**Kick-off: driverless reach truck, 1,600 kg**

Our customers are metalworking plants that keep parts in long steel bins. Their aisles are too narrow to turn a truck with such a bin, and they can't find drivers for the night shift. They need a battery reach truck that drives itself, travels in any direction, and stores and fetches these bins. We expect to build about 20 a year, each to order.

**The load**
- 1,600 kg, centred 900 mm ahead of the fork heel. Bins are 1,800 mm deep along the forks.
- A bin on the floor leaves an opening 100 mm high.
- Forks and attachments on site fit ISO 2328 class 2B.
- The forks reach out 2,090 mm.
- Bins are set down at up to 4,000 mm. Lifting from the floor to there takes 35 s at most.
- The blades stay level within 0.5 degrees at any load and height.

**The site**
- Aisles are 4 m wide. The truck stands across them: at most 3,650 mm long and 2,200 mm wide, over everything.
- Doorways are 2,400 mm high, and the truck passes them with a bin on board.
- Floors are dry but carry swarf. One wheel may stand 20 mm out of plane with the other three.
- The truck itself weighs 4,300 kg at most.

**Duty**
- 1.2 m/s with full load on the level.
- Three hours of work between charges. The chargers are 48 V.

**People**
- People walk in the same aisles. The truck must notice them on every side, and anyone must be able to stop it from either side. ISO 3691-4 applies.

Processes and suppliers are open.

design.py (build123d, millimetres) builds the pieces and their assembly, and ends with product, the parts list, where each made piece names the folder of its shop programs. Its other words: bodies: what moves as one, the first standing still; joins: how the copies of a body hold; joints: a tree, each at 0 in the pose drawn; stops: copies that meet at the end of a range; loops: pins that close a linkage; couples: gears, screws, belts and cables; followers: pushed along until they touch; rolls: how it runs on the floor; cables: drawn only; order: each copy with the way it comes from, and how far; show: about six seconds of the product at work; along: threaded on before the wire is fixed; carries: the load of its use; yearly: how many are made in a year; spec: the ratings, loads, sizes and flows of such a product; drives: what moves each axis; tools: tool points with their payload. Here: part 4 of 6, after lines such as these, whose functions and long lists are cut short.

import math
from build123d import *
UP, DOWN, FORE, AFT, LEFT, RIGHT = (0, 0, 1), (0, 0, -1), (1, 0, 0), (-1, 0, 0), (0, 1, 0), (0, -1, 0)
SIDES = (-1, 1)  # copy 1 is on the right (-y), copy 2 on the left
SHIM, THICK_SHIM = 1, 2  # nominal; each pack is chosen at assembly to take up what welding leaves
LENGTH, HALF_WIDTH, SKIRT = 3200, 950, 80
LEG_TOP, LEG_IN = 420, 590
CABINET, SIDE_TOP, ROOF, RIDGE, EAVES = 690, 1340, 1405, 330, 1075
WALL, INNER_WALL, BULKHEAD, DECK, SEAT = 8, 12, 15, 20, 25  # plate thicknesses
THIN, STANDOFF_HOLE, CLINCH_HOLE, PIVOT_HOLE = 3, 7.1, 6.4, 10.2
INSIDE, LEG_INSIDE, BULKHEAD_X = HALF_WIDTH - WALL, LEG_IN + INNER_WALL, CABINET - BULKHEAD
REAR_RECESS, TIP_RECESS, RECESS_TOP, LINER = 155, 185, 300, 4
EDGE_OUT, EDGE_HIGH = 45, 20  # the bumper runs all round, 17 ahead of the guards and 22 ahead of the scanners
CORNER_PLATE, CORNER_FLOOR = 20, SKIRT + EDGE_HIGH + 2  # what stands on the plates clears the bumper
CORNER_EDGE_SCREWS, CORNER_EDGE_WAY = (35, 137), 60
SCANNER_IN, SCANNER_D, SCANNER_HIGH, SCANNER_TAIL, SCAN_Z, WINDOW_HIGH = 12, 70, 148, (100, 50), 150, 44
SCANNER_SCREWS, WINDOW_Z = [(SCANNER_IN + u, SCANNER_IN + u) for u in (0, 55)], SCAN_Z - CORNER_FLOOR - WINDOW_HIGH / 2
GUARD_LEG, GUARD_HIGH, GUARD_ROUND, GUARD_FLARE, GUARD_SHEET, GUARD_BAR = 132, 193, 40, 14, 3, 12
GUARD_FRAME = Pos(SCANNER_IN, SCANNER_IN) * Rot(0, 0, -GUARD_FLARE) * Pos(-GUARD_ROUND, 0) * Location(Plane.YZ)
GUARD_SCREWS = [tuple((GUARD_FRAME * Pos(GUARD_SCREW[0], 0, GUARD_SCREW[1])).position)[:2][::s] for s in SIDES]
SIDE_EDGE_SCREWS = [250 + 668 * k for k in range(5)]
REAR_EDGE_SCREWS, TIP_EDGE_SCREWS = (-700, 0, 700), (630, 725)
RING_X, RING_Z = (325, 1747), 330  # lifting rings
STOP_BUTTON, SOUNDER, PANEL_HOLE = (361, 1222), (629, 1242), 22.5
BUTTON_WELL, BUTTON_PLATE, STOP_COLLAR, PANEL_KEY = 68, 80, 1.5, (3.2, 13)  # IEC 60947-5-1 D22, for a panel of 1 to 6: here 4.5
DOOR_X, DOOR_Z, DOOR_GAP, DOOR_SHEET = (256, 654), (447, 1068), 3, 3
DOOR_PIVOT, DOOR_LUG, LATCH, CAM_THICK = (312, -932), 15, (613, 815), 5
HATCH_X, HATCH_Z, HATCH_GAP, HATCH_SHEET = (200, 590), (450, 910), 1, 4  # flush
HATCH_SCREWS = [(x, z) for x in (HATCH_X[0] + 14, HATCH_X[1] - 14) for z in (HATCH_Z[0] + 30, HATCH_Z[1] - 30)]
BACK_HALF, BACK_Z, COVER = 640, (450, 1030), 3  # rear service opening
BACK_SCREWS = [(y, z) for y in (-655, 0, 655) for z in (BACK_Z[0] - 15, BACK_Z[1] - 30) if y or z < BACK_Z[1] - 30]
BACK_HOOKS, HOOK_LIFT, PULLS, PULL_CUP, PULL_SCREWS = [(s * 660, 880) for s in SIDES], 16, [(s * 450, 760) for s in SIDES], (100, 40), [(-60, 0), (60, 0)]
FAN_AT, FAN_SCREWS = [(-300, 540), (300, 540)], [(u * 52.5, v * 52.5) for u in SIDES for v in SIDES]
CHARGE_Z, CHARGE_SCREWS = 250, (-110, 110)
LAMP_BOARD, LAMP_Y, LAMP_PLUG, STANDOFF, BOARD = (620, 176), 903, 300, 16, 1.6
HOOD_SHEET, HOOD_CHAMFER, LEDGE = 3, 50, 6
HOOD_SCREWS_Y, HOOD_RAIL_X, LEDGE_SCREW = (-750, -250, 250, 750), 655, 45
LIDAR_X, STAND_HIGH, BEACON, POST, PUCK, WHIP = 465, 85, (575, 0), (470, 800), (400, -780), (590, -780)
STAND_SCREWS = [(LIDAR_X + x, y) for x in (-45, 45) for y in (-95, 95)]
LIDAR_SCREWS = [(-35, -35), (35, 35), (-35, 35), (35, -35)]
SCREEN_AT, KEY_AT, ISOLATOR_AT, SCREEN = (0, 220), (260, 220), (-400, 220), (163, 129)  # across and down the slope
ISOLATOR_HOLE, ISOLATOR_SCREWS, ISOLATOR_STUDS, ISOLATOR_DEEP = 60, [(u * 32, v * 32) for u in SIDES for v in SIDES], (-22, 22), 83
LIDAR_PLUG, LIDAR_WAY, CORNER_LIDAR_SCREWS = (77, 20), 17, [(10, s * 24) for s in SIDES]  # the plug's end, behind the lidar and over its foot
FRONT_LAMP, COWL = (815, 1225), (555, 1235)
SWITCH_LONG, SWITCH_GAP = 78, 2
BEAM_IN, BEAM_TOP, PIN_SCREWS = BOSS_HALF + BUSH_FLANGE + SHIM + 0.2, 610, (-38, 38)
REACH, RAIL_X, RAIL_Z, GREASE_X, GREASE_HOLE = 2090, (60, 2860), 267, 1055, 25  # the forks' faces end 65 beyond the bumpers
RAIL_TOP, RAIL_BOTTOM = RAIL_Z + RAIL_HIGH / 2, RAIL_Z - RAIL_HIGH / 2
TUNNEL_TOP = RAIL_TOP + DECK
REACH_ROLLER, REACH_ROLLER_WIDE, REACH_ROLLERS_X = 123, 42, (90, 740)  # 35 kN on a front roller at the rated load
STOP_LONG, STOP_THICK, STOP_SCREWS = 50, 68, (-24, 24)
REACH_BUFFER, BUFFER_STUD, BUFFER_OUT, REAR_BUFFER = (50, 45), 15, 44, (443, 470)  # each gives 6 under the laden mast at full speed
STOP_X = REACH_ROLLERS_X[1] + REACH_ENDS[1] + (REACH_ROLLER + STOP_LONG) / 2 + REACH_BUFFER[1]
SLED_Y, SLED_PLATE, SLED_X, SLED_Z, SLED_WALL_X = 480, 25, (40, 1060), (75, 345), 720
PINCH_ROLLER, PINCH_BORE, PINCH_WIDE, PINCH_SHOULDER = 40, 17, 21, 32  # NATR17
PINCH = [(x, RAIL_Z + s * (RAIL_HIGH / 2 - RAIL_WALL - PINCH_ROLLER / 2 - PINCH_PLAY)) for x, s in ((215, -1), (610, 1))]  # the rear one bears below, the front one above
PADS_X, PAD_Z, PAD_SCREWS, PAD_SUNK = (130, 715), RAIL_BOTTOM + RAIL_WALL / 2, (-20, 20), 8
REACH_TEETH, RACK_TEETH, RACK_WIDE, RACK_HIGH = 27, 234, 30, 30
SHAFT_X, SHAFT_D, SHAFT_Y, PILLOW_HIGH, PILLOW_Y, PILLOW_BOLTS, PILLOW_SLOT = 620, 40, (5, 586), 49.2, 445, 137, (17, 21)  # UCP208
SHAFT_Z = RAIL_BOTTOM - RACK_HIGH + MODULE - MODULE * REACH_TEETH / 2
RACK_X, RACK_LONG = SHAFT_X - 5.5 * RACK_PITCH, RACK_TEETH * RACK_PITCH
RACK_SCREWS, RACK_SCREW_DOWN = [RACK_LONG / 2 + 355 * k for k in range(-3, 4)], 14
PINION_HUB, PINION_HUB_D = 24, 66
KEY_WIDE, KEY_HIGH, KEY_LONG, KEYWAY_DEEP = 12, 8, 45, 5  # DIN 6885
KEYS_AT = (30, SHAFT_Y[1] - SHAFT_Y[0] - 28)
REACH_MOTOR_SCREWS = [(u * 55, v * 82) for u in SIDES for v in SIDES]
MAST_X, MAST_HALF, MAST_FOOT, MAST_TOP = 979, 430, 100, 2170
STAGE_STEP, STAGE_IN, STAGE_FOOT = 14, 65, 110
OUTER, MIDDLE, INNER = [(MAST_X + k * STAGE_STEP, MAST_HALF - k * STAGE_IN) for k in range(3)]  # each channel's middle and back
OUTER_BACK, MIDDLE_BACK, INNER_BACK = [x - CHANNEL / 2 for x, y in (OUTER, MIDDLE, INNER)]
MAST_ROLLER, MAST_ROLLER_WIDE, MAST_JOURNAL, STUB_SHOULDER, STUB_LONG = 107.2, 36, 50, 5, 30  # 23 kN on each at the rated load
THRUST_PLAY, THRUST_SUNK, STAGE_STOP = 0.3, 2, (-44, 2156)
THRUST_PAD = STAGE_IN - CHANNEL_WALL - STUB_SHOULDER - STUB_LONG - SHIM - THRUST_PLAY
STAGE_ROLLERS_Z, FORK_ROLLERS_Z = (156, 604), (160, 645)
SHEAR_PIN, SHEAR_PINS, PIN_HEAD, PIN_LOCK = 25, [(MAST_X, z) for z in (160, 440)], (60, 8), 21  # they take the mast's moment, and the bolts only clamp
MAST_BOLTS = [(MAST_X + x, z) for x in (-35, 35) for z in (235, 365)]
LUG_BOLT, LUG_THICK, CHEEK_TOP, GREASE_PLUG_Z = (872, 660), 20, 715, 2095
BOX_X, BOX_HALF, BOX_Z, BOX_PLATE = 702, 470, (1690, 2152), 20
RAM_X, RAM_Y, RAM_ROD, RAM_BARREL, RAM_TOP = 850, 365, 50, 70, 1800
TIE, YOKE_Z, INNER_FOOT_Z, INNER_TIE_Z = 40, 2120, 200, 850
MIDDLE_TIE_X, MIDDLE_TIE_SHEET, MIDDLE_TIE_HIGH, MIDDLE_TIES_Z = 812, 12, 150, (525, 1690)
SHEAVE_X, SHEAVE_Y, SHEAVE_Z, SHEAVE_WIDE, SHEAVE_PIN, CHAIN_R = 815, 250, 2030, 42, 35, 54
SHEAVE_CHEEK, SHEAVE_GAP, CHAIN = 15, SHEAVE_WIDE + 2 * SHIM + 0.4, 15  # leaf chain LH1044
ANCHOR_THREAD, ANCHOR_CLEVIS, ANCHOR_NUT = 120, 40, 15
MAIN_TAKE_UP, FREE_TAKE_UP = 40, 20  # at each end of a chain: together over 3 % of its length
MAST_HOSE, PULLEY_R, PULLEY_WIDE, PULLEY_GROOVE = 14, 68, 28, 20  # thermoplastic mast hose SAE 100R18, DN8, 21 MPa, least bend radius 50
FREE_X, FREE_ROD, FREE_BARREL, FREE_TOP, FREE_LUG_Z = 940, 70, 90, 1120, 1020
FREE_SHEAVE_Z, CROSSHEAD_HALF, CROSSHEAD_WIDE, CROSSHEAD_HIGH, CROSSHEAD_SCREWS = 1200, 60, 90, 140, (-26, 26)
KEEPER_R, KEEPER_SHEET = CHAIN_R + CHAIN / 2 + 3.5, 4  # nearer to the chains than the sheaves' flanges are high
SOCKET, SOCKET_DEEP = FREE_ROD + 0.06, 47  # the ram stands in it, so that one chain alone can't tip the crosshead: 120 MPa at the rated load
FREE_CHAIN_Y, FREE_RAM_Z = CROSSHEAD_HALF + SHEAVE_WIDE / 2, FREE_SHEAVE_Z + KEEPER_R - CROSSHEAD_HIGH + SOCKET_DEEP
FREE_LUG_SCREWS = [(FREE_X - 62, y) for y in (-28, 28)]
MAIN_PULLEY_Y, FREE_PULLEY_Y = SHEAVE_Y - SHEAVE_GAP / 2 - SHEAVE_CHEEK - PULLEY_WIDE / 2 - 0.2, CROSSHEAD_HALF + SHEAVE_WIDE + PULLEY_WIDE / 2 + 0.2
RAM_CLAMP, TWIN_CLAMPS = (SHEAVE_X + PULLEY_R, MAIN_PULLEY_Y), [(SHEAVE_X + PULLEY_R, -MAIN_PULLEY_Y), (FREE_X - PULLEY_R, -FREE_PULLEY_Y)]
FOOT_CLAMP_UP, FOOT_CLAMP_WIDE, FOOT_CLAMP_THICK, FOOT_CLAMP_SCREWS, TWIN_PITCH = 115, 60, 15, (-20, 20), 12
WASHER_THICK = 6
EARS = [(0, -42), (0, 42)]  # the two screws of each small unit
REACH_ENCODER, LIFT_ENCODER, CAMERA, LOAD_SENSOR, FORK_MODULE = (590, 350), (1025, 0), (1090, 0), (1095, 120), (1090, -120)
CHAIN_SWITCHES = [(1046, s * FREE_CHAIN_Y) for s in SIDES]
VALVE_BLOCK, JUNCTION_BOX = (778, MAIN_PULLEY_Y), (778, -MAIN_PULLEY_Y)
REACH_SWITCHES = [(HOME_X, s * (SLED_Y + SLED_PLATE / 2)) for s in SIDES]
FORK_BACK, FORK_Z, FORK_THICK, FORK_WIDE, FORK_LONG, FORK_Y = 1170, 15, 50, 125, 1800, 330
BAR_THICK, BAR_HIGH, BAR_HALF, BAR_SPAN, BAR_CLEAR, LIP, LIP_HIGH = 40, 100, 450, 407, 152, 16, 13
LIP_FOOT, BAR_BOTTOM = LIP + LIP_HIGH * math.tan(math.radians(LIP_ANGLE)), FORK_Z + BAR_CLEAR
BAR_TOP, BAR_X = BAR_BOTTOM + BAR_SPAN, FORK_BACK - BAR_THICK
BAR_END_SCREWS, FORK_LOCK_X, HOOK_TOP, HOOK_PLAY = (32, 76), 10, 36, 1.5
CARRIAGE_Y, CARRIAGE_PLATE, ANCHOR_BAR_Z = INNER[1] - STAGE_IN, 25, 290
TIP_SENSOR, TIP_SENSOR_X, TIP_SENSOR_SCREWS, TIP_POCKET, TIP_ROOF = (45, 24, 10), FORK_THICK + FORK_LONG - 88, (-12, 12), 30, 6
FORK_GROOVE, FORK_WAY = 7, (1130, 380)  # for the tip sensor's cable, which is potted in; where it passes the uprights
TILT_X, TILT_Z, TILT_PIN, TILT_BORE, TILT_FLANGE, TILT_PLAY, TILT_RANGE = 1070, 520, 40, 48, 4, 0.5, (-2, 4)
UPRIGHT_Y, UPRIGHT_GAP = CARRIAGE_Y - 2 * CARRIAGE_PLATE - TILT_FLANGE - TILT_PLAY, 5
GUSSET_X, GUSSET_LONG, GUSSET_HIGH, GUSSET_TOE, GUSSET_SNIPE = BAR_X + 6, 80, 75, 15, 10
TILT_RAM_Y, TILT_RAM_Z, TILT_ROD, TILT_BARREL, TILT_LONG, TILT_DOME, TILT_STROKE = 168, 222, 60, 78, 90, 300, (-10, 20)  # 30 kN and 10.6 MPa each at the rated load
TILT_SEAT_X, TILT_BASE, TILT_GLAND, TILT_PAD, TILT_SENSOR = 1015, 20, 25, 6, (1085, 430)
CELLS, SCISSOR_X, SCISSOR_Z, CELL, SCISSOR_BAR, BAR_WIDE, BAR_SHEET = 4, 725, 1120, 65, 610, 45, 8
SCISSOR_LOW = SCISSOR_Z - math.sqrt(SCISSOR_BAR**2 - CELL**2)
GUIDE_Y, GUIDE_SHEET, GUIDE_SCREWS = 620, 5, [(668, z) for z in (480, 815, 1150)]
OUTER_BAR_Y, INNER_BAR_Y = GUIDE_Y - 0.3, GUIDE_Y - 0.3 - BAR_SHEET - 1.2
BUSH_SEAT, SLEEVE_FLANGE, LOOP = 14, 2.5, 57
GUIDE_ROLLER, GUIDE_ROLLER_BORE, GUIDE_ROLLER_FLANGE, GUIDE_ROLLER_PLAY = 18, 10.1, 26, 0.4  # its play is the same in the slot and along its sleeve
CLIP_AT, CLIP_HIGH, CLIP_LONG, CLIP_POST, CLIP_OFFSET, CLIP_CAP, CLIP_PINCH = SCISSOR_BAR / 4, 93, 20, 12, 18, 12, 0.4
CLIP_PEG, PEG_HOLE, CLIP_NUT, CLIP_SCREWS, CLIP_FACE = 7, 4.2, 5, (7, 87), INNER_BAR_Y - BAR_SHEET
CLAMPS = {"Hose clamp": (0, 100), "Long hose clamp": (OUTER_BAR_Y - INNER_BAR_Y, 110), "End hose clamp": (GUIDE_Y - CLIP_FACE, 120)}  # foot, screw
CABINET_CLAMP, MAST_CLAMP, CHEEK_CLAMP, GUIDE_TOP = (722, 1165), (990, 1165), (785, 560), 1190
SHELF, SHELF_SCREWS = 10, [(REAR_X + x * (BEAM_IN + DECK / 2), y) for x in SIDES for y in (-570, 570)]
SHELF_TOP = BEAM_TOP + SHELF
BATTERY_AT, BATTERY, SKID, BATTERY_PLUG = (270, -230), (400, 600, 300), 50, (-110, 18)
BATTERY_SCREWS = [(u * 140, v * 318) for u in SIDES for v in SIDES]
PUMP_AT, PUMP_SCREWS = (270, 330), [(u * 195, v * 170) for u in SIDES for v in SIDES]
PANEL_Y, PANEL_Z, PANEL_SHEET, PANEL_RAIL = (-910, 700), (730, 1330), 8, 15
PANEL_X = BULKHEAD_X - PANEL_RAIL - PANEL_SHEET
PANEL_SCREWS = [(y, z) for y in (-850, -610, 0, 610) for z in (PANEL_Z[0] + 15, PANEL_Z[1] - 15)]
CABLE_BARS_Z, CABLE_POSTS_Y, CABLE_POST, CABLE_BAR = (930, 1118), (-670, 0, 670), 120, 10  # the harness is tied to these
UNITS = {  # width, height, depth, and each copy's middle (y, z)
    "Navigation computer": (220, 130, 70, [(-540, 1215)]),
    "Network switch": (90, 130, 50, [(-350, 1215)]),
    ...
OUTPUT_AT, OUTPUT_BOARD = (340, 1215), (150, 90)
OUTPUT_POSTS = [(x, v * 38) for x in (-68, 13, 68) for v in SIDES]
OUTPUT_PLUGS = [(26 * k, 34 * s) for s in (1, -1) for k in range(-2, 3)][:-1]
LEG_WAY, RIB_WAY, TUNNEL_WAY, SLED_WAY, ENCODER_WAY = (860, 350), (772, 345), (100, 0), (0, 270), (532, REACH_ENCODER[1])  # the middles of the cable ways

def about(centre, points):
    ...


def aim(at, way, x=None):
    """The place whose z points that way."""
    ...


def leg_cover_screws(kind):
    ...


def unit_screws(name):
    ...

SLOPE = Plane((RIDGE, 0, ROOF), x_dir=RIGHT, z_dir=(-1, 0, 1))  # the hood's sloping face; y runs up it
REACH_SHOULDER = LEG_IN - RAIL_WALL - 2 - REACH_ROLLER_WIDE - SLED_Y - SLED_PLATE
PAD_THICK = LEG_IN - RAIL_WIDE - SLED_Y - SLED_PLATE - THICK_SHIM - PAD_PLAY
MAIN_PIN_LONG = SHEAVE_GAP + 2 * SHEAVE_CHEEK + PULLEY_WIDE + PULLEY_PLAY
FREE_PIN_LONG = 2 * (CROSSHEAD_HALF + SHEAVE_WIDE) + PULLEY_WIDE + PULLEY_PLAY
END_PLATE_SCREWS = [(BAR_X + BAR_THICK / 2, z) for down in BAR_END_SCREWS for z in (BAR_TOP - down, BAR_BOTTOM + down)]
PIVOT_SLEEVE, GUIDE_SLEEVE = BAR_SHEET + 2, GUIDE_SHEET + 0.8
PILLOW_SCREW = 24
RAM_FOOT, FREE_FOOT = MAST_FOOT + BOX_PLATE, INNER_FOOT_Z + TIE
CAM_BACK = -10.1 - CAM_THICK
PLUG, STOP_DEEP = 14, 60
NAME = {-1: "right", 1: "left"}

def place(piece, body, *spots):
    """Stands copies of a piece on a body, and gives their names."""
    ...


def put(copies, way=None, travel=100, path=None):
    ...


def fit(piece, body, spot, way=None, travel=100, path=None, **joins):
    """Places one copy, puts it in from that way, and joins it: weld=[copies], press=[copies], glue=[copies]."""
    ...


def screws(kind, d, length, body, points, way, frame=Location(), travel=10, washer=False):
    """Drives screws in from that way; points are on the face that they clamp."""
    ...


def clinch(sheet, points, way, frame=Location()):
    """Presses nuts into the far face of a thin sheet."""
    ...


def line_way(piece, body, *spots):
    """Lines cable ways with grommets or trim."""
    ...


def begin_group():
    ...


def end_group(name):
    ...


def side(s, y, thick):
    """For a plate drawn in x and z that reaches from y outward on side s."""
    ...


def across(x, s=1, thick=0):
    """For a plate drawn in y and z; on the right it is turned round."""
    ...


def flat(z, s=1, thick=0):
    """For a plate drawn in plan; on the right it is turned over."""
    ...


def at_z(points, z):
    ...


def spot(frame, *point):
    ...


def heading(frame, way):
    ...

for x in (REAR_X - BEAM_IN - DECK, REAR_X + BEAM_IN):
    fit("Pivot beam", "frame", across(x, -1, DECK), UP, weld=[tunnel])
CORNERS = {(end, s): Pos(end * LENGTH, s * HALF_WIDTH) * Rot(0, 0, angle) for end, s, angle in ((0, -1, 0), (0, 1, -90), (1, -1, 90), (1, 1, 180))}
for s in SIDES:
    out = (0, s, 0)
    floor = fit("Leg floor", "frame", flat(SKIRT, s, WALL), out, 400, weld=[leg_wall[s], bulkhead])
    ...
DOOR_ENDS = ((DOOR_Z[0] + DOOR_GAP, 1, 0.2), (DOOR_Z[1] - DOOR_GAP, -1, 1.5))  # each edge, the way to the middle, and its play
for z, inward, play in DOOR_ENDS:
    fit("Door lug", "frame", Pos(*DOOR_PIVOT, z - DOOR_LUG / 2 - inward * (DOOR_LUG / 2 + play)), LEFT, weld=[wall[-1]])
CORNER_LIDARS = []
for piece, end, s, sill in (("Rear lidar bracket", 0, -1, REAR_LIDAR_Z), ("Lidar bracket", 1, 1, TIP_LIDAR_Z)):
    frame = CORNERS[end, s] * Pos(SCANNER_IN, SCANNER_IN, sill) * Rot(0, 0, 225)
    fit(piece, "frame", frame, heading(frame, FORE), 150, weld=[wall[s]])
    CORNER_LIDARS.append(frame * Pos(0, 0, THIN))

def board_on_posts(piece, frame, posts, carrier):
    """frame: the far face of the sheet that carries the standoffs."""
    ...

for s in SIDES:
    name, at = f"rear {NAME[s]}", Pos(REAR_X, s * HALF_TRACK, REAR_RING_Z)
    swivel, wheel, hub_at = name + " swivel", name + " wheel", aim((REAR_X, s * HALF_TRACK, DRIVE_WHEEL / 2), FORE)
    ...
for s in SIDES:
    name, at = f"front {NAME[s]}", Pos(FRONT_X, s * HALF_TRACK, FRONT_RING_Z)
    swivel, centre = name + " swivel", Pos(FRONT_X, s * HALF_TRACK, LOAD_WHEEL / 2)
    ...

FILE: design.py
# Racks, rear buffers and sensors of the reach


def reach_stop(s):
    """Stands on the leg's wall, beyond the rail's end. Gives its buffer."""
    frame = aim((STOP_X, s * LEG_IN, RAIL_Z), (0, -s, 0))
    begin_group()
    fit("Reach stop", "frame", frame)
    buffer = fit("Reach buffer", "frame", frame * aim((-STOP_LONG / 2, 0, BUFFER_OUT), AFT), AFT, 30)
    put(end_group(f"{NAME[s]} reach stop"), (0, -s, 0), 90)
    screws("Cap", 12, 80, "frame", [(0, v, STOP_THICK) for v in STOP_SCREWS], UP, frame)
    return buffer


def small_unit(piece, body, at, way=UP):
    frame = aim(at, way)
    name = fit(piece, body, frame, way)
    screws("Cap", 5, 12, body, at_z(EARS, 4), UP, frame)
    return name


rack, rear_buffer = {}, {}
for s in SIDES:
    end_for_end = Pos(RACK_LONG, 0) * Rot(0, 180, 0) if s > 0 else Rot(180, 0, 0)  # the relief faces the wall
    rack[s] = fit("Rack", "frame", Pos(RACK_X, s * (LEG_IN - RACK_WIDE / 2), RAIL_BOTTOM) * end_for_end, (0, -s, 0))
    screws("Cap", 8, 40, "frame", [(RACK_X + x, s * (LEG_IN - RACK_WIDE), RAIL_BOTTOM - RACK_SCREW_DOWN) for x in RACK_SCREWS], (0, -s, 0))
    rear_buffer[s] = fit("Reach buffer", "frame", aim((CABINET, s * REAR_BUFFER[0], REAR_BUFFER[1]), FORE), FORE, 30)
put(place("Proximity switch", "frame", *[Pos(x, y, SLED_Z[1] + SWITCH_GAP + SWITCH_LONG) for x, y in REACH_SWITCHES]), UP)
put(place("Switch nut", "frame", *[Pos(x, y, TUNNEL_TOP) for x, y in REACH_SWITCHES]), UP, 70)
small_unit("Reach encoder", "frame", (*REACH_ENCODER, RAIL_TOP), DOWN)

# The mast and its carriage are built aside. Each of their frames is welded and painted before its rollers and rams go on.


def upright(stage, s, foot):
    return Pos(stage[0], s * stage[1], foot) * Rot(0, 0, 90 - 90 * s)


def stubs(piece, body, carriers, y, spots):
    return [(fit(piece, body, at := aim((x, s * y, z), (0, s, 0)), (0, s, 0), 40, weld=[carriers[s]]), at) for s in SIDES for x, z in spots]


def rollers(piece, body, on, shoulder):
    return [fit(piece, body, at * Pos(0, 0, shoulder), heading(at, UP), 50, press=[name]) for name, at in on]


def mast_rollers(body, carriers, y, spots):
    on = stubs("Mast stub", body, carriers, y, spots)
    rollers("Mast roller", body, on, STUB_SHOULDER)
    for _, at in on:
        end = at * Pos(0, 0, STUB_SHOULDER + STUB_LONG)
        fit("Roller shim", body, end, heading(at, UP), 20)
        fit("Thrust pad", body, end * Pos(0, 0, SHIM), heading(at, UP), 20)
        screws("Countersunk", 6, 16, body, [(0, 0, SHIM + THRUST_PAD - THRUST_SUNK)], UP, end)


def stage_stops(body, stage):
    """Their tips stand in the channels, so that what runs there can't be pushed out at the top."""
    for s in SIDES:
        screws("Cap", 12, 30, body, [(stage[0] + STAGE_STOP[0], s * stage[1], STAGE_STOP[1])], (0, s, 0))


def stage_channels(body, stage):
    return dict(zip(SIDES, put([place(f"Stage channel {NAME[s]}", body, upright(stage, s, STAGE_FOOT))[0] for s in SIDES])))


def chain_anchor(body, x, y, z, thick, take_up):
    """Stands in a plate whose top is at z, between two nuts, set for a new chain. Gives the point where its chain begins."""
    neck = z + ANCHOR_NUT + take_up
    begin_group()
    name = fit("Chain anchor", body, Pos(x, y, neck))
    fit("Anchor nut", body, Pos(x, y, z), DOWN, ANCHOR_THREAD)
    put(end_group(name), UP, ANCHOR_THREAD - take_up)
    fit("Anchor nut", body, aim((x, y, z - thick), DOWN), DOWN, ANCHOR_THREAD - take_up - thick)
    return [(body, Vector(x, y, neck + ANCHOR_CLEVIS))]


def hose_clamp(piece, body, frame):
    """Is closed round hose and cables, and then screwed on."""
    foot, screw = CLAMPS[piece]
    on_guide = piece == "End hose clamp"
    begin_group()
    name = fit(piece, body, frame)
    if on_guide:
        fit("Clamp nut", body, frame * Pos(0, 0, foot + CLIP_HIGH - CLIP_NUT), heading(frame, UP), 10)
    fit("Clamp cap", body, frame * Pos(0, 0, foot), heading(frame, LEFT), 20)
    put(place("Clamp screw", body, *[frame * aim((0, CLIP_OFFSET + CLIP_CAP, foot + z), LEFT) for z in CLIP_SCREWS]), heading(frame, LEFT), 30)
    if on_guide:
        put(end_group(name), path=[[0, -10, 0], [0, 0, 50], [100, 0, 0]])
        screws("Cap", 5, screw, body, [(0, 0, -GUIDE_SHEET)], DOWN, frame)
    else:
        put(end_group(name), heading(frame, UP), 130)
        screws("Cap", 5, screw, body, [(0, 0, foot + CLIP_HIGH)], UP, frame)


def foot_clamp(piece, frame):
    """Its halves are drawn against their lug once the lines lie taut."""
    for half in (frame, frame * Rot(180, 0, 0)):
        fit(piece, "inner stage", half, AFT, 60)
    screws("Cap", 6, 40, "inner stage", [(x, 0, -FOOT_CLAMP_THICK) for x in FOOT_CLAMP_SCREWS], DOWN, frame, washer=True)


def end_washer(body, at, way):
    fit("End washer", body, aim(at, way), way, 15)
    screws("Cap", 12, 25, body, [Vector(at) + Vector(way) * WASHER_THICK], way)


WHEELS_OF_MAST, MAIN_CHAIN, FREE_CHAIN = {}, {s: [] for s in SIDES}, {s: [] for s in SIDES}
CABINET_CLAMP_AT, MAST_CLAMP_AT, CHEEK_CLAMP_AT = [aim((x, y, z), RIGHT, way) for (x, z), y, way in ((CABINET_CLAMP, GUIDE_Y, DOWN), (MAST_CLAMP, GUIDE_Y, UP), (CHEEK_CLAMP, MAST_HALF + SHIM, UP))]


def sheave(body, name, at, way, travel):
    put(place("Sheave", name, aim(at, LEFT)) + place("Sheave inner", body, aim(at, LEFT)), way, travel)
    WHEELS_OF_MAST[name] = (body, at)


def pulley(body, name, at, way):
    fit("Hose pulley", name, aim(at, LEFT), way, 40)
    WHEELS_OF_MAST[name] = (body, at)


begin_group()  # reach carriage with mast
sled_wall = fit("Carriage wall", "reach carriage", across(SLED_WALL_X))
sled_floor = fit("Carriage floor", "reach carriage", flat(SLED_Z[0]), FORE, weld=[sled_wall])
deck = fit("Carriage deck", "reach carriage", flat(SHAFT_Z + PILLOW_HIGH + THICK_SHIM), AFT, weld=[sled_wall])
cheek = {s: fit("Mast cheek", "reach carriage", side(s, MAST_HALF + SHIM, SLED_PLATE), UP, weld=[sled_wall, sled_floor]) for s in SIDES}
sled_side = {s: fit("Carriage side", "reach carriage", side(s, SLED_Y, SLED_PLATE), (0, s, 0), weld=[sled_wall, sled_floor, deck]) for s in SIDES}
reach_rollers = rollers("Reach roller", "reach carriage", stubs("Reach stub", "reach carriage", sled_side, SLED_Y + SLED_PLATE, [(x, RAIL_Z) for x in REACH_ROLLERS_X]), REACH_SHOULDER)
for s in SIDES:
    out, face = (0, s, 0), s * (SLED_Y + SLED_PLATE)
    pinch_at = [aim((x, face, z), out) for x, z in PINCH]
    rollers("Pinch roller", "reach carriage", zip(put(place("Pinch stub", "reach carriage", *pinch_at), out, 40), pinch_at), PINCH_SHOULDER)
    put(place("End washer", "reach carriage", *[aim((x, s * SLED_Y, z), (0, -s, 0)) for x, z in PINCH]), path=[[0, -s * 10, 0], [0, 0, 200]])
    screws("Cap", 12, 45, "reach carriage", [(x, s * (SLED_Y - WASHER_THICK), z) for x, z in PINCH], (0, -s, 0), travel=100)
    for piece, off in (("Pad shim", 0), ("Side pad", THICK_SHIM)):
        put(place(piece, "reach carriage", *[aim((x, face + s * off, PAD_Z), out) for x in PADS_X]), out, 60)
    screws("Cap", 6, 16, "reach carriage", [(x + u, face + s * (THICK_SHIM + PAD_THICK - PAD_SUNK), PAD_Z) for x in PADS_X for u in PAD_SCREWS], out)
line_way("Carriage trim", "reach carriage", aim((SLED_WALL_X, *SLED_WAY), FORE))
for piece, at in (("Lift encoder", LIFT_ENCODER), ("Valve block", VALVE_BLOCK), ("Junction box", JUNCTION_BOX)):
    small_unit(piece, "reach carriage", (*at, MAST_FOOT))
hose_clamp("Hose clamp", "reach carriage", CHEEK_CLAMP_AT)

begin_group()  # outer stage
outer = dict(zip(SIDES, put(place("Outer channel", "reach carriage", *[upright(OUTER, s, MAST_FOOT) for s in SIDES]))))
collar = fit("Mast collar", "reach carriage", flat(BOX_Z[0]), AFT, 200, weld=outer.values())
box_sides = [fit("Mast box side", "reach carriage", side(s, MAST_HALF, WALL), (0, s, 0), weld=[collar, outer[s]]) for s in SIDES]
box_back = fit("Mast box back", "reach carriage", aim((BOX_X + 15, 0, (sum(BOX_Z) + BOX_PLATE) / 2), FORE), AFT, weld=[collar, *box_sides])
fit("Mast crown", "reach carriage", flat(BOX_Z[1]), UP, weld=[*outer.values(), box_back, *box_sides])
for s in SIDES:
    fit("Mast foot", "reach carriage", flat(MAST_FOOT, s, BOX_PLATE), AFT, weld=[outer[s]])
    fit("Mast lug", "reach carriage", side(s, MAST_HALF - LUG_THICK, LUG_THICK), AFT, weld=[outer[s]])
    fit("Grease plug", "reach carriage", aim((MAST_X, s * MAST_HALF, GREASE_PLUG_Z), (0, s, 0)), (0, s, 0), 30)
fit("Mast guide", "reach carriage", side(1, GUIDE_Y, GUIDE_SHEET), LEFT, weld=[outer[1]])
line_way("Plate grommet", "reach carriage", *[Pos(SHEAVE_X - PULLEY_R, s * MAIN_PULLEY_Y, BOX_Z[0]) for s in SIDES])
main_rams = []
for s in SIDES:
    main_rams.append(put(place("Main barrel", "reach carriage", Pos(RAM_X, s * RAM_Y, RAM_FOOT)) + place("Main ram", "middle stage", Pos(RAM_X, s * RAM_Y, YOKE_Z)), UP, 2100))
    MAIN_CHAIN[s] += chain_anchor("reach carriage", SHEAVE_X - CHAIN_R, s * SHEAVE_Y, BOX_Z[0] + BOX_PLATE, BOX_PLATE, MAIN_TAKE_UP)
screws("Cap", 16, 40, "reach carriage", [(RAM_X, s * RAM_Y, MAST_FOOT) for s in SIDES], DOWN)

begin_group()  # middle stage
middle = stage_channels("middle stage", MIDDLE)
fit("Middle foot", "middle stage", aim((MIDDLE_BACK, 0, STAGE_FOOT + 35), AFT), AFT, weld=middle.values())
for z in MIDDLE_TIES_Z:
    fit("Middle tie", "middle stage", flat(z), AFT, weld=middle.values())
yoke = fit("Middle yoke", "middle stage", flat(YOKE_Z), AFT, weld=middle.values())
for s in SIDES:
    for y in (SHEAVE_Y - SHEAVE_GAP / 2 - SHEAVE_CHEEK, SHEAVE_Y + SHEAVE_GAP / 2):
        fit("Sheave cheek", "middle stage", Pos(SHEAVE_X, 0, SHEAVE_Z) * side(s, y, SHEAVE_CHEEK), DOWN, weld=[yoke])
mast_rollers("middle stage", middle, MIDDLE[1], [(OUTER[0], z) for z in STAGE_ROLLERS_Z])

begin_group()  # inner stage
inner = stage_channels("inner stage", INNER)
inner_foot = fit("Inner foot", "inner stage", flat(INNER_FOOT_Z), AFT, 200, weld=inner.values())
RAM_CLAMP_AT, *TWIN_CLAMPS_AT = [aim((*at, FREE_FOOT + FOOT_CLAMP_UP), FORE, way) for at, way in zip((RAM_CLAMP, *TWIN_CLAMPS), (LEFT, LEFT, RIGHT))]
for x, y in (RAM_CLAMP, *TWIN_CLAMPS):
    fit("Hose lug", "inner stage", aim((x + FOOT_CLAMP_THICK, y, FREE_FOOT + FOOT_CLAMP_UP), FORE), UP, weld=[inner_foot])
fit("Inner tie", "inner stage", flat(INNER_TIE_Z), AFT, weld=inner.values())
fit("Inner head", "inner stage", aim((INNER_BACK, 0, MAST_TOP - 45), AFT), AFT, weld=inner.values())
mast_rollers("inner stage", inner, INNER[1], [(MIDDLE[0], z) for z in STAGE_ROLLERS_Z])
free_ram = put(place("Free barrel", "inner stage", Pos(FREE_X, 0, FREE_FOOT)) + place("Free ram", "crosshead", Pos(FREE_X, 0, FREE_RAM_Z)), FORE, 250)
screws("Cap", 16, 60, "inner stage", [(FREE_X, 0, INNER_FOOT_Z)], DOWN)
screws("Cap", 8, 30, "inner stage", at_z(FREE_LUG_SCREWS, INNER_TIE_Z), DOWN)
for s in SIDES:
    MAIN_CHAIN[s] += chain_anchor("inner stage", SHEAVE_X + CHAIN_R, s * SHEAVE_Y, FREE_FOOT, TIE, MAIN_TAKE_UP)
    FREE_CHAIN[s] += chain_anchor("inner stage", FREE_X - CHAIN_R, s * FREE_CHAIN_Y, FREE_LUG_Z + 30, 30, FREE_TAKE_UP)
foot_clamp("Ram hose clamp", RAM_CLAMP_AT)
for at in TWIN_CLAMPS_AT:
    foot_clamp("Twin clamp", at)

begin_group()  # fork carriage
anchor_bar = fit("Anchor bar", "fork carriage", flat(ANCHOR_BAR_Z))
plates = {s: fit("Roller plate", "fork carriage", side(s, CARRIAGE_Y - CARRIAGE_PLATE, CARRIAGE_PLATE), (0, s, 0), weld=[anchor_bar]) for s in SIDES}
for s in SIDES:
    fit("Tilt seat", "fork carriage", across(TILT_SEAT_X - CARRIAGE_PLATE, s, CARRIAGE_PLATE), DOWN, weld=[plates[s], anchor_bar])
mast_rollers("fork carriage", plates, CARRIAGE_Y, [(INNER[0], z) for z in FORK_ROLLERS_Z])
ANCHOR_BAR_TOP, TILTS, tilt_rams = ANCHOR_BAR_Z + CARRIAGE_PLATE, [f"{NAME[s]} tilt ram" for s in SIDES], []
for s, body in zip(SIDES, TILTS):
    fit("Tilt bush", "fork carriage", aim((TILT_X, s * (CARRIAGE_Y - CARRIAGE_PLATE), TILT_Z), (0, s, 0)), (0, -s, 0), 40, press=[plates[s]])
    barrel_at, ram_at = (aim((x, s * TILT_RAM_Y, TILT_RAM_Z), FORE) for x in (TILT_SEAT_X, BAR_X - TILT_PAD))
    tilt_rams.append(put(place("Tilt barrel", "fork carriage", barrel_at) + place("Tilt ram", body, ram_at), FORE, 150))
    screws("Cap", 12, 40, "fork carriage", [(0, 0, -CARRIAGE_PLATE)], DOWN, barrel_at)
    FREE_CHAIN[s] += chain_anchor("fork carriage", FREE_X + CHAIN_R, s * FREE_CHAIN_Y, ANCHOR_BAR_TOP, CARRIAGE_PLATE, FREE_TAKE_UP)
for piece, at in (*[("Chain switch", at) for at in CHAIN_SWITCHES], ("Fork camera", CAMERA), ("Load sensor", LOAD_SENSOR), ("Fork module", FORK_MODULE)):
    small_unit(piece, "fork carriage", (*at, ANCHOR_BAR_TOP))

begin_group()  # tilt frame
UPRIGHTS = [side(s, UPRIGHT_Y, CARRIAGE_PLATE) for s in SIDES]
uprights = put(place("Tilt upright", "tilt frame", *UPRIGHTS))
fit("Fork bar", "tilt frame", Pos(BAR_X, 0, BAR_TOP - BAR_HIGH) * Rot(0, 0, -90), FORE, weld=uprights)
lower_bar = fit("Fork bar", "tilt frame", Pos(BAR_X, 0, BAR_BOTTOM + BAR_HIGH) * Rot(0, 0, -90) * Rot(0, 180, 0), FORE, weld=uprights)
for s, tilt_upright in zip(SIDES, uprights):
    for u in SIDES:
        gusset_at = Pos(0, s * (UPRIGHT_Y + CARRIAGE_PLATE / 2) + u * CARRIAGE_PLATE / 2, BAR_BOTTOM + BAR_HIGH)
        fit("Tilt gusset", "tilt frame", gusset_at * across(GUSSET_X, u, CARRIAGE_PLATE), FORE, 60, weld=[tilt_upright, lower_bar])
tilt_pads = [fit("Tilt pad", "tilt frame", aim((BAR_X, s * TILT_RAM_Y, TILT_RAM_Z), AFT), AFT, 40, weld=[lower_bar]) for s in SIDES]
line_way("Seat grommet", "tilt frame", *[at * Pos(*FORK_WAY) for at in UPRIGHTS])
small_unit("Tilt sensor", "tilt frame", (TILT_SENSOR[0], -UPRIGHT_Y, TILT_SENSOR[1]), LEFT)
put(end_group("tilt frame"), FORE, 200)
fit("Tilt pin", "tilt frame", Pos(TILT_X, 1 - CARRIAGE_Y, TILT_Z) * Rot(0, 0, 90), LEFT, 500)
put(place("Set screw", "tilt frame", *[Pos(TILT_X, s * (UPRIGHT_Y + CARRIAGE_PLATE / 2), TILT_Z + TILT_PIN / 2 + 10) for s in SIDES]), UP, 35)
put(end_group("fork carriage"), UP, 2100)
stage_stops("inner stage", INNER)

begin_group()  # crosshead
fit("Crosshead", "crosshead", Pos(FREE_X, 0, FREE_SHEAVE_Z) * Rot(90, 0, 0))
pin_end = CROSSHEAD_HALF + SHEAVE_WIDE
fit("Crosshead pin", "crosshead", aim((FREE_X, pin_end - 0.1, FREE_SHEAVE_Z), RIGHT), RIGHT, 250)
for s in SIDES:
    sheave("crosshead", f"{NAME[s]} free sheave", (FREE_X, s * FREE_CHAIN_Y, FREE_SHEAVE_Z), (0, s, 0), 90)

pulley("crosshead", "free pulley", (FREE_X, -FREE_PULLEY_Y, FREE_SHEAVE_Z), RIGHT)
end_washer("crosshead", (FREE_X, pin_end, FREE_SHEAVE_Z), LEFT)
end_washer("crosshead", (FREE_X, pin_end - 0.1 - FREE_PIN_LONG, FREE_SHEAVE_Z), RIGHT)
put(end_group("crosshead"), path=[[0, 0, SOCKET_DEEP + 8], [250, 0, 0]])
fit("Chain keeper", "crosshead", Pos(FREE_X, 0, FREE_SHEAVE_Z) * Rot(90, 0, 0), UP)
screws("Cap", 8, 110, "crosshead", [(FREE_X + x, 0, FREE_SHEAVE_Z + KEEPER_R + KEEPER_SHEET) for x in CROSSHEAD_SCREWS], UP)
put(end_group("inner stage"), UP, 2150)
stage_stops("middle stage", MIDDLE)

for s in SIDES:
    pin_end = SHEAVE_Y + SHEAVE_GAP / 2 + SHEAVE_CHEEK
    sheave("middle stage", f"{NAME[s]} main sheave", (SHEAVE_X, s * SHEAVE_Y, SHEAVE_Z), AFT, 150)
    put(place("Roller shim", "middle stage", *[aim((SHEAVE_X, s * SHEAVE_Y + u * SHEAVE_WIDE / 2, SHEAVE_Z), (0, u, 0)) for u in SIDES]), AFT, 150)
    fit("Sheave pin", "middle stage", aim((SHEAVE_X, s * pin_end, SHEAVE_Z), (0, -s, 0)), (0, s, 0), 130)
    pulley("middle stage", f"{NAME[s]} main pulley", (SHEAVE_X, s * MAIN_PULLEY_Y, SHEAVE_Z), (0, -s, 0))
    end_washer("middle stage", (SHEAVE_X, s * pin_end, SHEAVE_Z), (0, s, 0))
    end_washer("middle stage", (SHEAVE_X, s * (pin_end - MAIN_PIN_LONG), SHEAVE_Z), (0, -s, 0))
put(end_group("middle stage"), UP, 2150)
screws("Cap", 16, 65, "middle stage", [(RAM_X, s * RAM_Y, YOKE_Z + TIE) for s in SIDES], UP)
put(end_group("mast"), UP, 700)
for s in SIDES:
    fit("Cheek shim", "reach carriage", side(s, MAST_HALF, SHIM), path=[[-100, 0, 0], [0, 0, 600], [-40, 0, 0], [0, s * 300, 0]])
    fit("Lug shim", "reach carriage", aim((LUG_BOLT[0], s * MAST_HALF, LUG_BOLT[1]), (0, s, 0)), UP, 80)
    face = s * (MAST_HALF + SHIM + SLED_PLATE)
    screws("Cap", 16, 45, "reach carriage", [(x, face, z) for x, z in [*MAST_BOLTS, LUG_BOLT]], (0, s, 0), travel=60)
    for x, z in SHEAR_PINS:  # cheek and channel are reamed together once the mast stands plumb
        fit("Shear pin", "reach carriage", aim((x, face, z), (0, s, 0)), (0, s, 0), 110, press=[cheek[s], outer[s]])
        screws("Countersunk", 6, 20, "reach carriage", [(x + PIN_LOCK, face + s * PIN_HEAD[1], z)], (0, s, 0), travel=60)
forks, FORK_AT = [], {s: Pos(FORK_BACK, 0, FORK_Z) * side(s, FORK_Y - FORK_WIDE / 2, FORK_WIDE) for s in SIDES}
for s in SIDES:
    out, sensor_at = (0, s, 0), FORK_AT[s] * aim((TIP_SENSOR_X, FORK_THICK - TIP_ROOF, FORK_WIDE / 2), LEFT)
    begin_group()
    forks.append(fit("Fork", "tilt frame", FORK_AT[s]))
    fit("Tip sensor", "tilt frame", sensor_at, DOWN, 30)
    screws("Countersunk", 4, 12, "tilt frame", [(x, 0, TIP_ROOF) for x in TIP_SENSOR_SCREWS], UP, sensor_at)
    put(end_group(f"{NAME[s]} fork"), out, 220)
    screws("Cap", 10, 65, "tilt frame", [(BAR_X + FORK_LOCK_X, s * FORK_Y, BAR_TOP + HOOK_TOP)], UP, washer=True)
    fit("Carriage end plate", "tilt frame", side(s, BAR_HALF, INNER_WALL), out, 40)
    screws("Cap", 12, 30, "tilt frame", [(x, s * (BAR_HALF + INNER_WALL), z) for x, z in END_PLATE_SCREWS], out)

# Scissor: outer bars fall toward the mast, inner bars rise. It carries hose and cables, and the reach draws it out.
SCISSOR_MID, BAR_LEAN = (SCISSOR_Z + SCISSOR_LOW) / 2, math.degrees(math.acos(CELL / SCISSOR_BAR))


def pivot(cell, z, y=OUTER_BAR_Y - BAR_SHEET):
    return (SCISSOR_X + cell * CELL, y, z)


def bar_place(cell, y, rise):
    return Pos(pivot(cell + 0.5, SCISSOR_MID, y)) * Rot(90, 0, 0) * Rot(0, 0, rise * BAR_LEAN)


def sleeve_pivot(piece, long, screw, body, at, way):
    fit(piece, body, frame := aim(at, way) * aim((0, 0, long), DOWN), way, 20)
    screws("Button", 6, screw, body, [(0, 0, -SLEEVE_FLANGE)], DOWN, frame)


begin_group()
put([place("Outer scissor bar", f"outer bar {k + 1}", bar_place(k, OUTER_BAR_Y, -1))[0] for k in range(CELLS)], LEFT)
for k in range(CELLS):
    begin_group()
    bar = fit("Inner scissor bar", f"inner bar {k + 1}", bar_at := bar_place(k, INNER_BAR_Y, 1))
    for end in (-1, 0, 1):
        fit("Scissor bush", f"inner bar {k + 1}", bar_at * Pos(end * SCISSOR_BAR / 2, 0), LEFT, 20, press=[bar])
    put(end_group(f"inner bar {k + 1}"), RIGHT, 40)
    for body, cell, z in ((k, k, SCISSOR_LOW), (k + 1, k + 0.5, SCISSOR_MID), (k + 2, k + 1, SCISSOR_Z)):
        if 1 <= body <= CELLS:
            sleeve_pivot("Pivot sleeve", PIVOT_SLEEVE, 20, f"outer bar {body}", pivot(cell, z), RIGHT)
CARRIERS = [(f"inner bar {k + 1}", "Hose clamp", bar_place(k, INNER_BAR_Y, 1), 1) if k % 2 else (f"outer bar {k + 1}", "Long hose clamp", bar_place(k, OUTER_BAR_Y, -1), -1) for k in range(CELLS)]
for body, piece, bar_at, rise in CARRIERS:
    for end in SIDES:
        hose_clamp(piece, body, bar_at * Pos(end * CLIP_AT, 0, BAR_SHEET) * Rot(0, 0, 90 - 90 * end * rise))
put(end_group("scissor"), path=[[0, -20, 0], [-800, 0, 0]])


def scissor_end(cell, outer_bar, outer_z, inner_body, inner_z, roller=False):
    """The two pivots that hold an end of the scissor to its guide."""
    at = pivot(cell, outer_z, OUTER_BAR_Y)
    if roller:
        fit("Guide roller", outer_bar, aim(at, LEFT) * Pos(0, 0, GUIDE_ROLLER_PLAY / 2), LEFT, 20)
        sleeve_pivot("Pivot sleeve", PIVOT_SLEEVE, 20, outer_bar, at, LEFT)
    else:
        sleeve_pivot("Guide sleeve", GUIDE_SLEEVE, 16, outer_bar, at, LEFT)
    fit("Scissor spacer", inner_body, aim(pivot(cell, inner_z, GUIDE_Y - 0.1), RIGHT), UP if cell else DOWN, 60)
    shoulder = pivot(cell, inner_z, GUIDE_Y + GUIDE_SHEET + 1.2 - 25)
    fit("Long shoulder screw", inner_body, aim(shoulder, LEFT), LEFT, 50)
    fit("Pivot nut", inner_body, aim(shoulder, RIGHT), path=[[0, -115, 0], [0, 0, 1000]])


scissor_end(CELLS, f"outer bar {CELLS}", SCISSOR_LOW, "reach carriage", SCISSOR_Z, roller=True)
hose_clamp("End hose clamp", "reach carriage", MAST_CLAMP_AT)
put(end_group("reach carriage"), FORE, 3000)
fit("Cabinet guide", "frame", side(1, GUIDE_Y, GUIDE_SHEET), LEFT, 400)
screws("Cap", 8, 20, "frame", [(CABINET + GUIDE_SHEET, y, z) for y, z in GUIDE_SCREWS], FORE)
scissor_end(0, "outer bar 1", SCISSOR_Z, "inner bar 1", SCISSOR_LOW)
hose_clamp("End hose clamp", "frame", CABINET_CLAMP_AT)
front_buffer = {s: reach_stop(s) for s in SIDES}

# The reach drive comes from below, so that its pinions rise into the racks.
begin_group()
shaft_at, reach_pinion = Pos(SHAFT_X, 0, SHAFT_Z), {}
reach_motor = put(place("Reach gearmotor", "reach carriage", shaft_at) + place("Reach output", "reach shaft", shaft_at))
for s in SIDES:
    out, along = (0, s, 0), shaft_at * Pos(0, s * SHAFT_Y[0]) * Rot(0, 0, 90 * s)
    begin_group()
    fit("Half shaft", "reach shaft", along)
    ring_at = shaft_at * aim((0, s * PILLOW_Y, 0), (0, -s, 0), DOWN)
    put(place("Pillow block", "reach carriage", shaft_at * Pos(0, s * PILLOW_Y)) + place("Pillow ring", "reach shaft", ring_at), out, 200)
    fit("Set screw", "reach shaft", ring_at * aim((SHAFT_D / 2 + 10, 0, PILLOW_SCREW), FORE), DOWN, 30)
    put(place("Reach key", "reach shaft", *[along * Pos(x, 0, SHAFT_D / 2 - KEYWAY_DEEP) for x in KEYS_AT]), UP, 20)
    pinion_at = shaft_at * aim((0, s * SHAFT_Y[1], 0), (0, -s, 0), UP)
    reach_pinion[s] = fit("Reach pinion", "reach shaft", pinion_at, out, 70)
    fit("Set screw", "reach shaft", pinion_at * aim((SHAFT_D / 2 - KEYWAY_DEEP + KEY_HIGH + 10, 0, RACK_WIDE - 2 + PINION_HUB / 2), FORE), UP, 30)
    put(end_group(f"{NAME[s]} half shaft"), out, 100)
put(place("Pillow shim", "reach carriage", *[shaft_at * Pos(0, s * PILLOW_Y, PILLOW_HIGH) for s in SIDES]) + place("Motor shim", "reach carriage", shaft_at * Pos(0, 0, PILLOW_HIGH)), UP, 20)
put(end_group("reach drive"), DOWN, 200)
screws("Cap", 14, 40, "reach carriage", [(u * PILLOW_BOLTS / 2, s * PILLOW_Y, PILLOW_HIGH - 18) for u in SIDES for s in SIDES], DOWN, shaft_at, washer=True)
screws("Cap", 10, 30, "reach carriage", at_z(REACH_MOTOR_SCREWS, PILLOW_HIGH - 14), DOWN, shaft_at)

# Electrical panel, battery and power unit


def unit_place(y, z):
    return aim((PANEL_X, y, z), AFT, RIGHT)


begin_group()
electrical_panel = fit("Electrical panel", "frame", across(PANEL_X))
put([name for piece in UNITS for name in place(piece, "frame", *[unit_place(*at) for at in UNITS[piece][3]])], AFT)
screws("Cap", 5, 10, "frame", [spot(unit_place(*at), u, v, 3) for piece in UNITS for at in UNITS[piece][3] for u, v in unit_screws(piece)], AFT)
OUTPUT_FRAME = unit_place(*OUTPUT_AT) * Pos(0, 0, -PANEL_SHEET)
board_on_posts("Output board", OUTPUT_FRAME, OUTPUT_POSTS, electrical_panel)
for z in CABLE_BARS_Z:
    put(place("Cable post", "frame", *[unit_place(y, z) for y in CABLE_POSTS_Y]), AFT, 40)
    screws("Cap", 6, 16, "frame", [(PANEL_X + PANEL_SHEET, y, z) for y in CABLE_POSTS_Y], FORE)
    fit("Cable bar", "frame", unit_place(0, z) * Pos(0, 0, CABLE_POST), AFT, 40)
    screws("Countersunk", 6, 20, "frame", [(PANEL_X - CABLE_POST - CABLE_BAR, y, z) for y in CABLE_POSTS_Y], AFT)
put(end_group("electrical panel"), path=[[-60, 0, 0], [0, 0, 750]])
for pair in sorted({y for y, z in PANEL_SCREWS}):
    screws("Cap", 8, 20, "frame", [(PANEL_X, y, z) for y, z in PANEL_SCREWS if y == pair], AFT, travel=150)
FROM_BEHIND = [[0, 0, 5], [-600, 0, 0]]
fit("Shelf", "frame", flat(BEAM_TOP), path=FROM_BEHIND)
screws("Cap", 10, 25, "frame", at_z(SHELF_SCREWS, SHELF_TOP), UP)
for piece, at, points in (("Battery", BATTERY_AT, BATTERY_SCREWS), ("Power unit", PUMP_AT, PUMP_SCREWS)):
    fit(piece, "frame", Pos(*at, SHELF_TOP), path=FROM_BEHIND)
    screws("Cap", 8, 16, "frame", at_z(about(at, points), SHELF_TOP + 6), UP)

# Lamps, sensors and fittings


def panel_mount(piece, frame, sheet, collar=0, deep=30):
    """Goes through a 22 mm hole from the z side of frame, and takes its nut behind."""
    if collar:
        fit("Stop collar", "frame", frame, heading(frame, UP), 20)
    fit(piece, "frame", frame * Pos(0, 0, collar), heading(frame, UP), deep + 20)
    fit("Panel nut", "frame", frame * Pos(0, 0, -sheet - 6), heading(frame, DOWN), deep + 5)


for s in SIDES:
    out = (0, s, 0)
    for kind, piece in (("long", "Long leg cover"), ("short", "Short leg cover"), ("wheel", "Wheel cover")):
        fit(piece, "frame", flat(LEG_TOP, s, COVER), path=[[0, 0, 10], [30, 0, 0], [0, 0, 30]])
        screws("Button", 6, 10, "frame", [(x, s * y, LEG_TOP + COVER) for x, y in leg_cover_screws(kind)], UP)
    put(place("Lifting ring", "frame", *[aim((x, s * HALF_WIDTH, RING_Z), out, (-s, 0, 0)) for x in RING_X]), out, 40)
    panel_mount("Stop button", aim((STOP_BUTTON[0], s * INSIDE, STOP_BUTTON[1]), out), THIN, STOP_COLLAR, STOP_DEEP)
    edge_z = SKIRT + EDGE_HIGH / 2
    for piece, frame, along in (("Side edge", aim((0, s * HALF_WIDTH, edge_z), out), SIDE_EDGE_SCREWS), ("Tip edge", aim((LENGTH, 0, edge_z), FORE, out), TIP_EDGE_SCREWS)):
        fit(piece, "frame", frame, heading(frame, UP), 40)
        screws("Cap", 5, 12, "frame", [(x, 0, 5) for x in along], UP, frame)
fit("Rear edge", "frame", frame := aim((0, 0, edge_z), AFT), AFT, 40)
screws("Cap", 5, 12, "frame", [(x, 0, 5) for x in REAR_EDGE_SCREWS], UP, frame)
for frame in CORNER_LIDARS:
    fit("Corner lidar", "frame", frame, heading(frame, FORE), 120)
    screws("Button", 4, 10, "frame", at_z(CORNER_LIDAR_SCREWS, -THIN), DOWN, frame)
for (end, s), frame in CORNERS.items():
    out, scanner_at = heading(frame, (-1, -1, 0)), frame * Pos(SCANNER_IN, SCANNER_IN, CORNER_FLOOR) * Rot(0, 0, 45)
    put(place("Corner scanner", "frame", scanner_at) + place("Scanner window", "frame", scanner_at * Pos(0, 0, WINDOW_Z)), out, 170)
    begin_group()
    clinch(fit("Scanner guard", "frame", frame * Pos(0, 0, CORNER_FLOOR) * GUARD_FRAME), at_z(GUARD_SCREWS, CORNER_FLOOR + GUARD_SHEET), UP, frame)
    put(end_group(f"{('rear', 'front')[end]} {NAME[s]} scanner guard"), out, 170)
    screws("Cap", 5, 25, "frame", at_z(SCANNER_SCREWS + GUARD_SCREWS, CORNER_FLOOR - CORNER_PLATE), DOWN, frame)
    fit(("Rear corner edge", "Tip corner edge")[end], "frame", frame * Pos(0, 0, edge_z), out, 100)
    screws("Cap", 5, 12, "frame", [(u, -5, edge_z) for u in CORNER_EDGE_SCREWS], RIGHT, frame)
    screws("Cap", 5, 12, "frame", [(-5, u, edge_z) for u in CORNER_EDGE_SCREWS], AFT, frame)
fit("Charging plate", "frame", frame := aim((0, 0, CHARGE_Z), AFT), AFT, 50)
screws("Cap", 6, 20, "frame", [(x, 0, 12) for x in CHARGE_SCREWS], UP, frame)
panel_mount("Work lamp", aim((CABINET, *FRONT_LAMP), FORE), BULKHEAD)
panel_mount("Sounder", aim((SOUNDER[0], -INSIDE, SOUNDER[1]), RIGHT), THIN)

# Door, hatch, rear cover and hood
begin_group()
door = fit("Door", "door", side(-1, HALF_WIDTH - DOOR_SHEET, DOOR_SHEET))
for z, inward, _ in DOOR_ENDS:
    fit("Door block", "door", Pos(*DOOR_PIVOT, z - WALL / 2 + inward * WALL / 2), LEFT, 40, weld=[door])
put(end_group("door"), RIGHT, 60)
for z, inward, play in DOOR_ENDS:
    fit("Shoulder screw", "frame", aim((*DOOR_PIVOT, z - inward * play), (0, 0, inward)), (0, 0, inward), 30)
latch_at = aim((LATCH[0], -HALF_WIDTH, LATCH[1]), RIGHT)
latch_body, latch_handle = put(place("Latch body", "door", latch_at) + place("Latch handle", "latch", latch_at), RIGHT, 30)
fit("Panel nut", "door", latch_at * Pos(0, 0, -DOOR_SHEET - 6), LEFT, 20)
fit("Latch cam", "latch", latch_at * Pos(0, 0, CAM_BACK), LEFT, 20)
screws("Button", 6, 10, "latch", [(0, 0, CAM_BACK)], DOWN, latch_at, washer=True)
fit("Side hatch", "frame", side(1, HALF_WIDTH - HATCH_SHEET, HATCH_SHEET), LEFT, 30)
screws("Countersunk", 5, 12, "frame", [(x, HALF_WIDTH, z) for x, z in HATCH_SCREWS], LEFT)
put(place("Shoulder screw", "frame", *[aim((0, y, z), AFT) for y, z in BACK_HOOKS]), AFT, 30)
begin_group()
rear_cover = fit("Rear cover", "frame", across(-COVER))
for y, z in PULLS:
    clinch(rear_cover, [(0, *at) for at in about((y, z), PULL_SCREWS)], FORE)
    fit("Flush pull", "frame", frame := aim((-COVER, y, z), AFT), AFT, 40)
    screws("Button", 5, 10, "frame", at_z(PULL_SCREWS, 2), UP, frame)
for y, z in FAN_AT:
    fit("Fan", "frame", frame := aim((0, y, z), FORE), FORE, 50)
    screws("Button", 4, 12, "frame", at_z(FAN_SCREWS, -COVER), DOWN, frame)
put(end_group("rear cover"), path=[[0, 0, HOOK_LIFT], [-80, 0, 0]])
screws("Button", 6, 10, "frame", [(-COVER, y, z) for y, z in BACK_SCREWS], AFT)


def on_slope(y, down):
    return Location(SLOPE) * Pos(-y, -down)


begin_group()
clinch(fit("Hood", "frame", Pos(0, 0, ROOF - HOOD_SHEET)), at_z(STAND_SCREWS, ROOF - HOOD_SHEET), DOWN)
for piece, at in (("Beacon", BEACON), ("Post antenna", POST), ("Puck antenna", PUCK), ("Whip antenna", WHIP), ("Cable gland", (LIDAR_X - 100, 0))):
    panel_mount(piece, Pos(*at, ROOF), HOOD_SHEET)
for piece, at in (("Touch screen", SCREEN_AT), ("Key switch", KEY_AT)):
    panel_mount(piece, on_slope(*at), HOOD_SHEET)
fit("Isolator", "frame", frame := on_slope(*ISOLATOR_AT), heading(frame, DOWN), 40)
screws("Button", 5, 10, "frame", at_z(ISOLATOR_SCREWS, 0), UP, frame)
begin_group()
fit("Sensor stand", "frame", Pos(LIDAR_X, 0, ROOF))
fit("Navigation laser", "frame", laser_at := Pos(LIDAR_X, 0, ROOF + STAND_HIGH), UP, 40)
screws("Cap", 6, 12, "frame", at_z(LIDAR_SCREWS, -4), DOWN, laser_at)
put(end_group("navigation laser"), UP, 150)
screws("Button", 5, 10, "frame", at_z(STAND_SCREWS, ROOF + LINER), UP)
put(end_group("hood"), UP, 400)
screws("Button", 6, 10, "frame", [(HOOD_RAIL_X, y, ROOF) for y in HOOD_SCREWS_Y], UP)
screws("Button", 6, 10, "frame", [(y, LEDGE_SCREW - RIDGE * math.sqrt(2), 0) for y in HOOD_SCREWS_Y], UP, Location(SLOPE))

#   48 V, 250 A: battery plug, isolator, main fuse, two contactors in series, bus bar (50 mm2). The precharge unit bridges the second contactor through 10 ohm,
#     and that one closes only when the drives' capacitors stand at 90 % of the battery's voltage.
#     Charging plate (100 A, 25 mm2): plus through the charge fuse and the third contactor to the main fuse, minus to the bus bar. The vehicle controller closes
#     that contactor only while the truck is docked, so the pads are dead at all other times.
#     Two traction drives (55 A, 140 peak), four steering drives (20 A, 60 peak), reach drive (40 A, 100 peak) and pump controller (250 A) hang on the bus bar.
#     Traction (10 mm2, torsion cable) and steering motors (2.5 mm2) have one hybrid cable each, with the phases, the brake's pair and the safety encoder.
#     The reach motor has three single cores of 6 mm2 and a fourth cable for brake and encoder; all lines on the scissor are made for continuous flexing.
#     The pump controller feeds the pump motor by two leads, and the coils of the holding and lowering valves and the pressure sensor by a third.
#   24 V, 20 A: control fuse (20 A) and converter, ahead of the contactors, to the terminal block; from there computer, switch, both controllers and output board.
#   Safety controller, inputs: two stop buttons, key switch, four corner scanners, five bumper strips and four bumper corners, two reach switches, each drive's safe speed,
#     position and torque, and the four steering switches, which check those angles whenever a flag passes; through the scissor the lift encoder, and by the fork module's
#     safe bus both tip sensors and both chain switches. From these it picks the scanners' fields and limits the speed with the mast raised or out.
#     Outputs: a cable to each drive and the pump controller, the precharge unit and both contactors' coils.
#     A scanner or bumper stops the truck on a ramp, and then torque goes off and the brakes fall in; a stop button also opens both contactors. Either shuts the holding valve.
#     A tip sensor that sees something within 150 stops reach and travel. With the forks above 500 the reach is safely held to 3 kN, half of what lifts a wheel at full height,
#     and over the last 100 at each end to 50 mm/s. A slack chain shuts the holding valve and allows only lifting.
#   Output board (switched by the vehicle controller): two lamp boards, two fans, beacon, sounder and work lamp.
#   Vehicle controller: CAN through all drives, battery and reach encoder; through the scissor the selector valves, and by the fork module load sensor, camera and tilt sensor.
#   Network switch, with power: computer, controllers, navigation laser, two corner lidars, screen; and the three antennas.
# Oil: tank, pump, check and relief valves, holding valve, one mast hose along the scissor, and the manifold with two seat valves, which choose lift or tilt.
#   Lift: steel pipes to the main rams, and a second mast hose over its pulley to the free ram. Tilt: an orifice of 2 L/min, and a third hose over two pulleys to the right
#   tilt ram, with a pipe on to the left. Weight drives the oil back through the lowering valve. By the tilt sensor the controller keeps the blades level under any load.
CABLES, WAYS_TAKEN = [], {}
POWER, SIGNAL, SAFETY, HOSE = "orange rubber", "grey rubber", "yellow rubber", "black rubber"


def on(body, *points):
    return [(body, Vector(p)) for p in points]


def cable(d, finish, *runs, radius=None):
    """Runs straight between corners, and rounds each."""
    corners = [c for run in runs for c in run]
    ways = [(b[1] - a[1]).normalized() for a, b in zip(corners, corners[1:])]
    through = [(*corners[0], ways[0])]
    for (body, at, *way), before, after in zip(corners[1:], ways, ways[1:]):
        lead = (radius or 3.3 * d) * math.tan(math.radians(before.get_angle(after)) / 2)
        through += [(body, at, *way)] if way else [(body, at - before * lead, before), (body, at + after * lead, after)]
    through.append((*corners[-1], ways[-1]))
    through = [b for a, b in zip([None, *through], through) if not a or (a[1] - b[1]).length > 1]
    CABLES.append({"d": d, "finish": finish, "through": [[body, list(at), list(way)] for body, at, way in through]})


def socket(unit, copy=0):
    """The next free way on a unit's plug."""
    taken = WAYS_TAKEN[unit, copy] = WAYS_TAKEN.get((unit, copy), -1) + 1
    if unit == "Output board":
        return Vector(spot(OUTPUT_FRAME, *OUTPUT_PLUGS[taken], STANDOFF + BOARD + 7))
    wide, _, deep, places = UNITS[unit]
    y, z = places[copy]
    ways = max((wide - 14) // 11, 1)
    return Vector(PANEL_X - deep - PLUG, y - wide / 2 + 13 + 11 * (taken // 3 % ways), z - 40 + 10 * (taken % 3))


def lane():
    """The plane before the panel in which the next cable runs."""
    return 484 + 7 * (len(CABLES) % 5)


def link(d, finish, a, b):
    """From plug to plug."""
    x, knee = lane(), min(abs(a.Y - b.Y), abs(a.Z - b.Z)) > 7 * d
    cable(d, finish, on("frame", a, (x, a.Y, a.Z), *[(x, a.Y, b.Z)] * knee, (x, b.Y, b.Z), b))


def lead(d, finish, a, z, y, *rest, last=()):
    """From a plug to the trunk at height z, along it to y, and on through the other corners."""
    x, knee = lane(), min(abs(a.Y - y), abs(a.Z - z)) > 7 * d
    cable(d, finish, on("frame", a, (x, a.Y, a.Z), *[(x, a.Y, z)] * knee, (x, y, z), *rest), last)


def down_leg(d, finish, a, s, way, *rest):
    """Through the bulkhead and along a leg; way: its place in the bundle."""
    y, z, trunk = s * (LEG_WAY[0] - 30 + 12 * way), LEG_WAY[1] + 18, 660 + 11 * way
    lead(d, finish, a, trunk, y, (625, y, trunk), (625, y, z), *[(px, y if py is None else s * py, pz or z) for px, py, pz in rest])


def under_roof(d, finish, a, x, y):
    lead(d, finish, a, 1320, y, (x, y, 1320), (x, y, ROOF - 30)) if abs(x - lane()) > 7 * d else lead(d, finish, a, 1320, y - 90, (x, y, 1320), (x, y, ROOF - 30))


def behind_slope(at, across=0, deep=30):
    return [spot(on_slope(*at), across, 0, -170), spot(on_slope(*at), across, 0, -deep)]


POLE = [Vector(BATTERY_AT[0] + BATTERY_PLUG[0], BATTERY_AT[1] + y, SHELF_TOP + SKID + BATTERY[2] + BATTERY_PLUG[1]) for y in (-20, 20, 0)]  # plus, minus and data
DRIVES = [("Steering drive", 0), ("Traction drive", 0), ("Steering drive", 1), ("Reach drive", 0), ("Steering drive", 2), ("Pump controller", 0), ("Steering drive", 3), ("Traction drive", 1)]

cable(14, "red rubber", on("frame", POLE[0], POLE[0] + (140, 0, 0), *behind_slope(ISOLATOR_AT, ISOLATOR_STUDS[0], ISOLATOR_DEEP)))
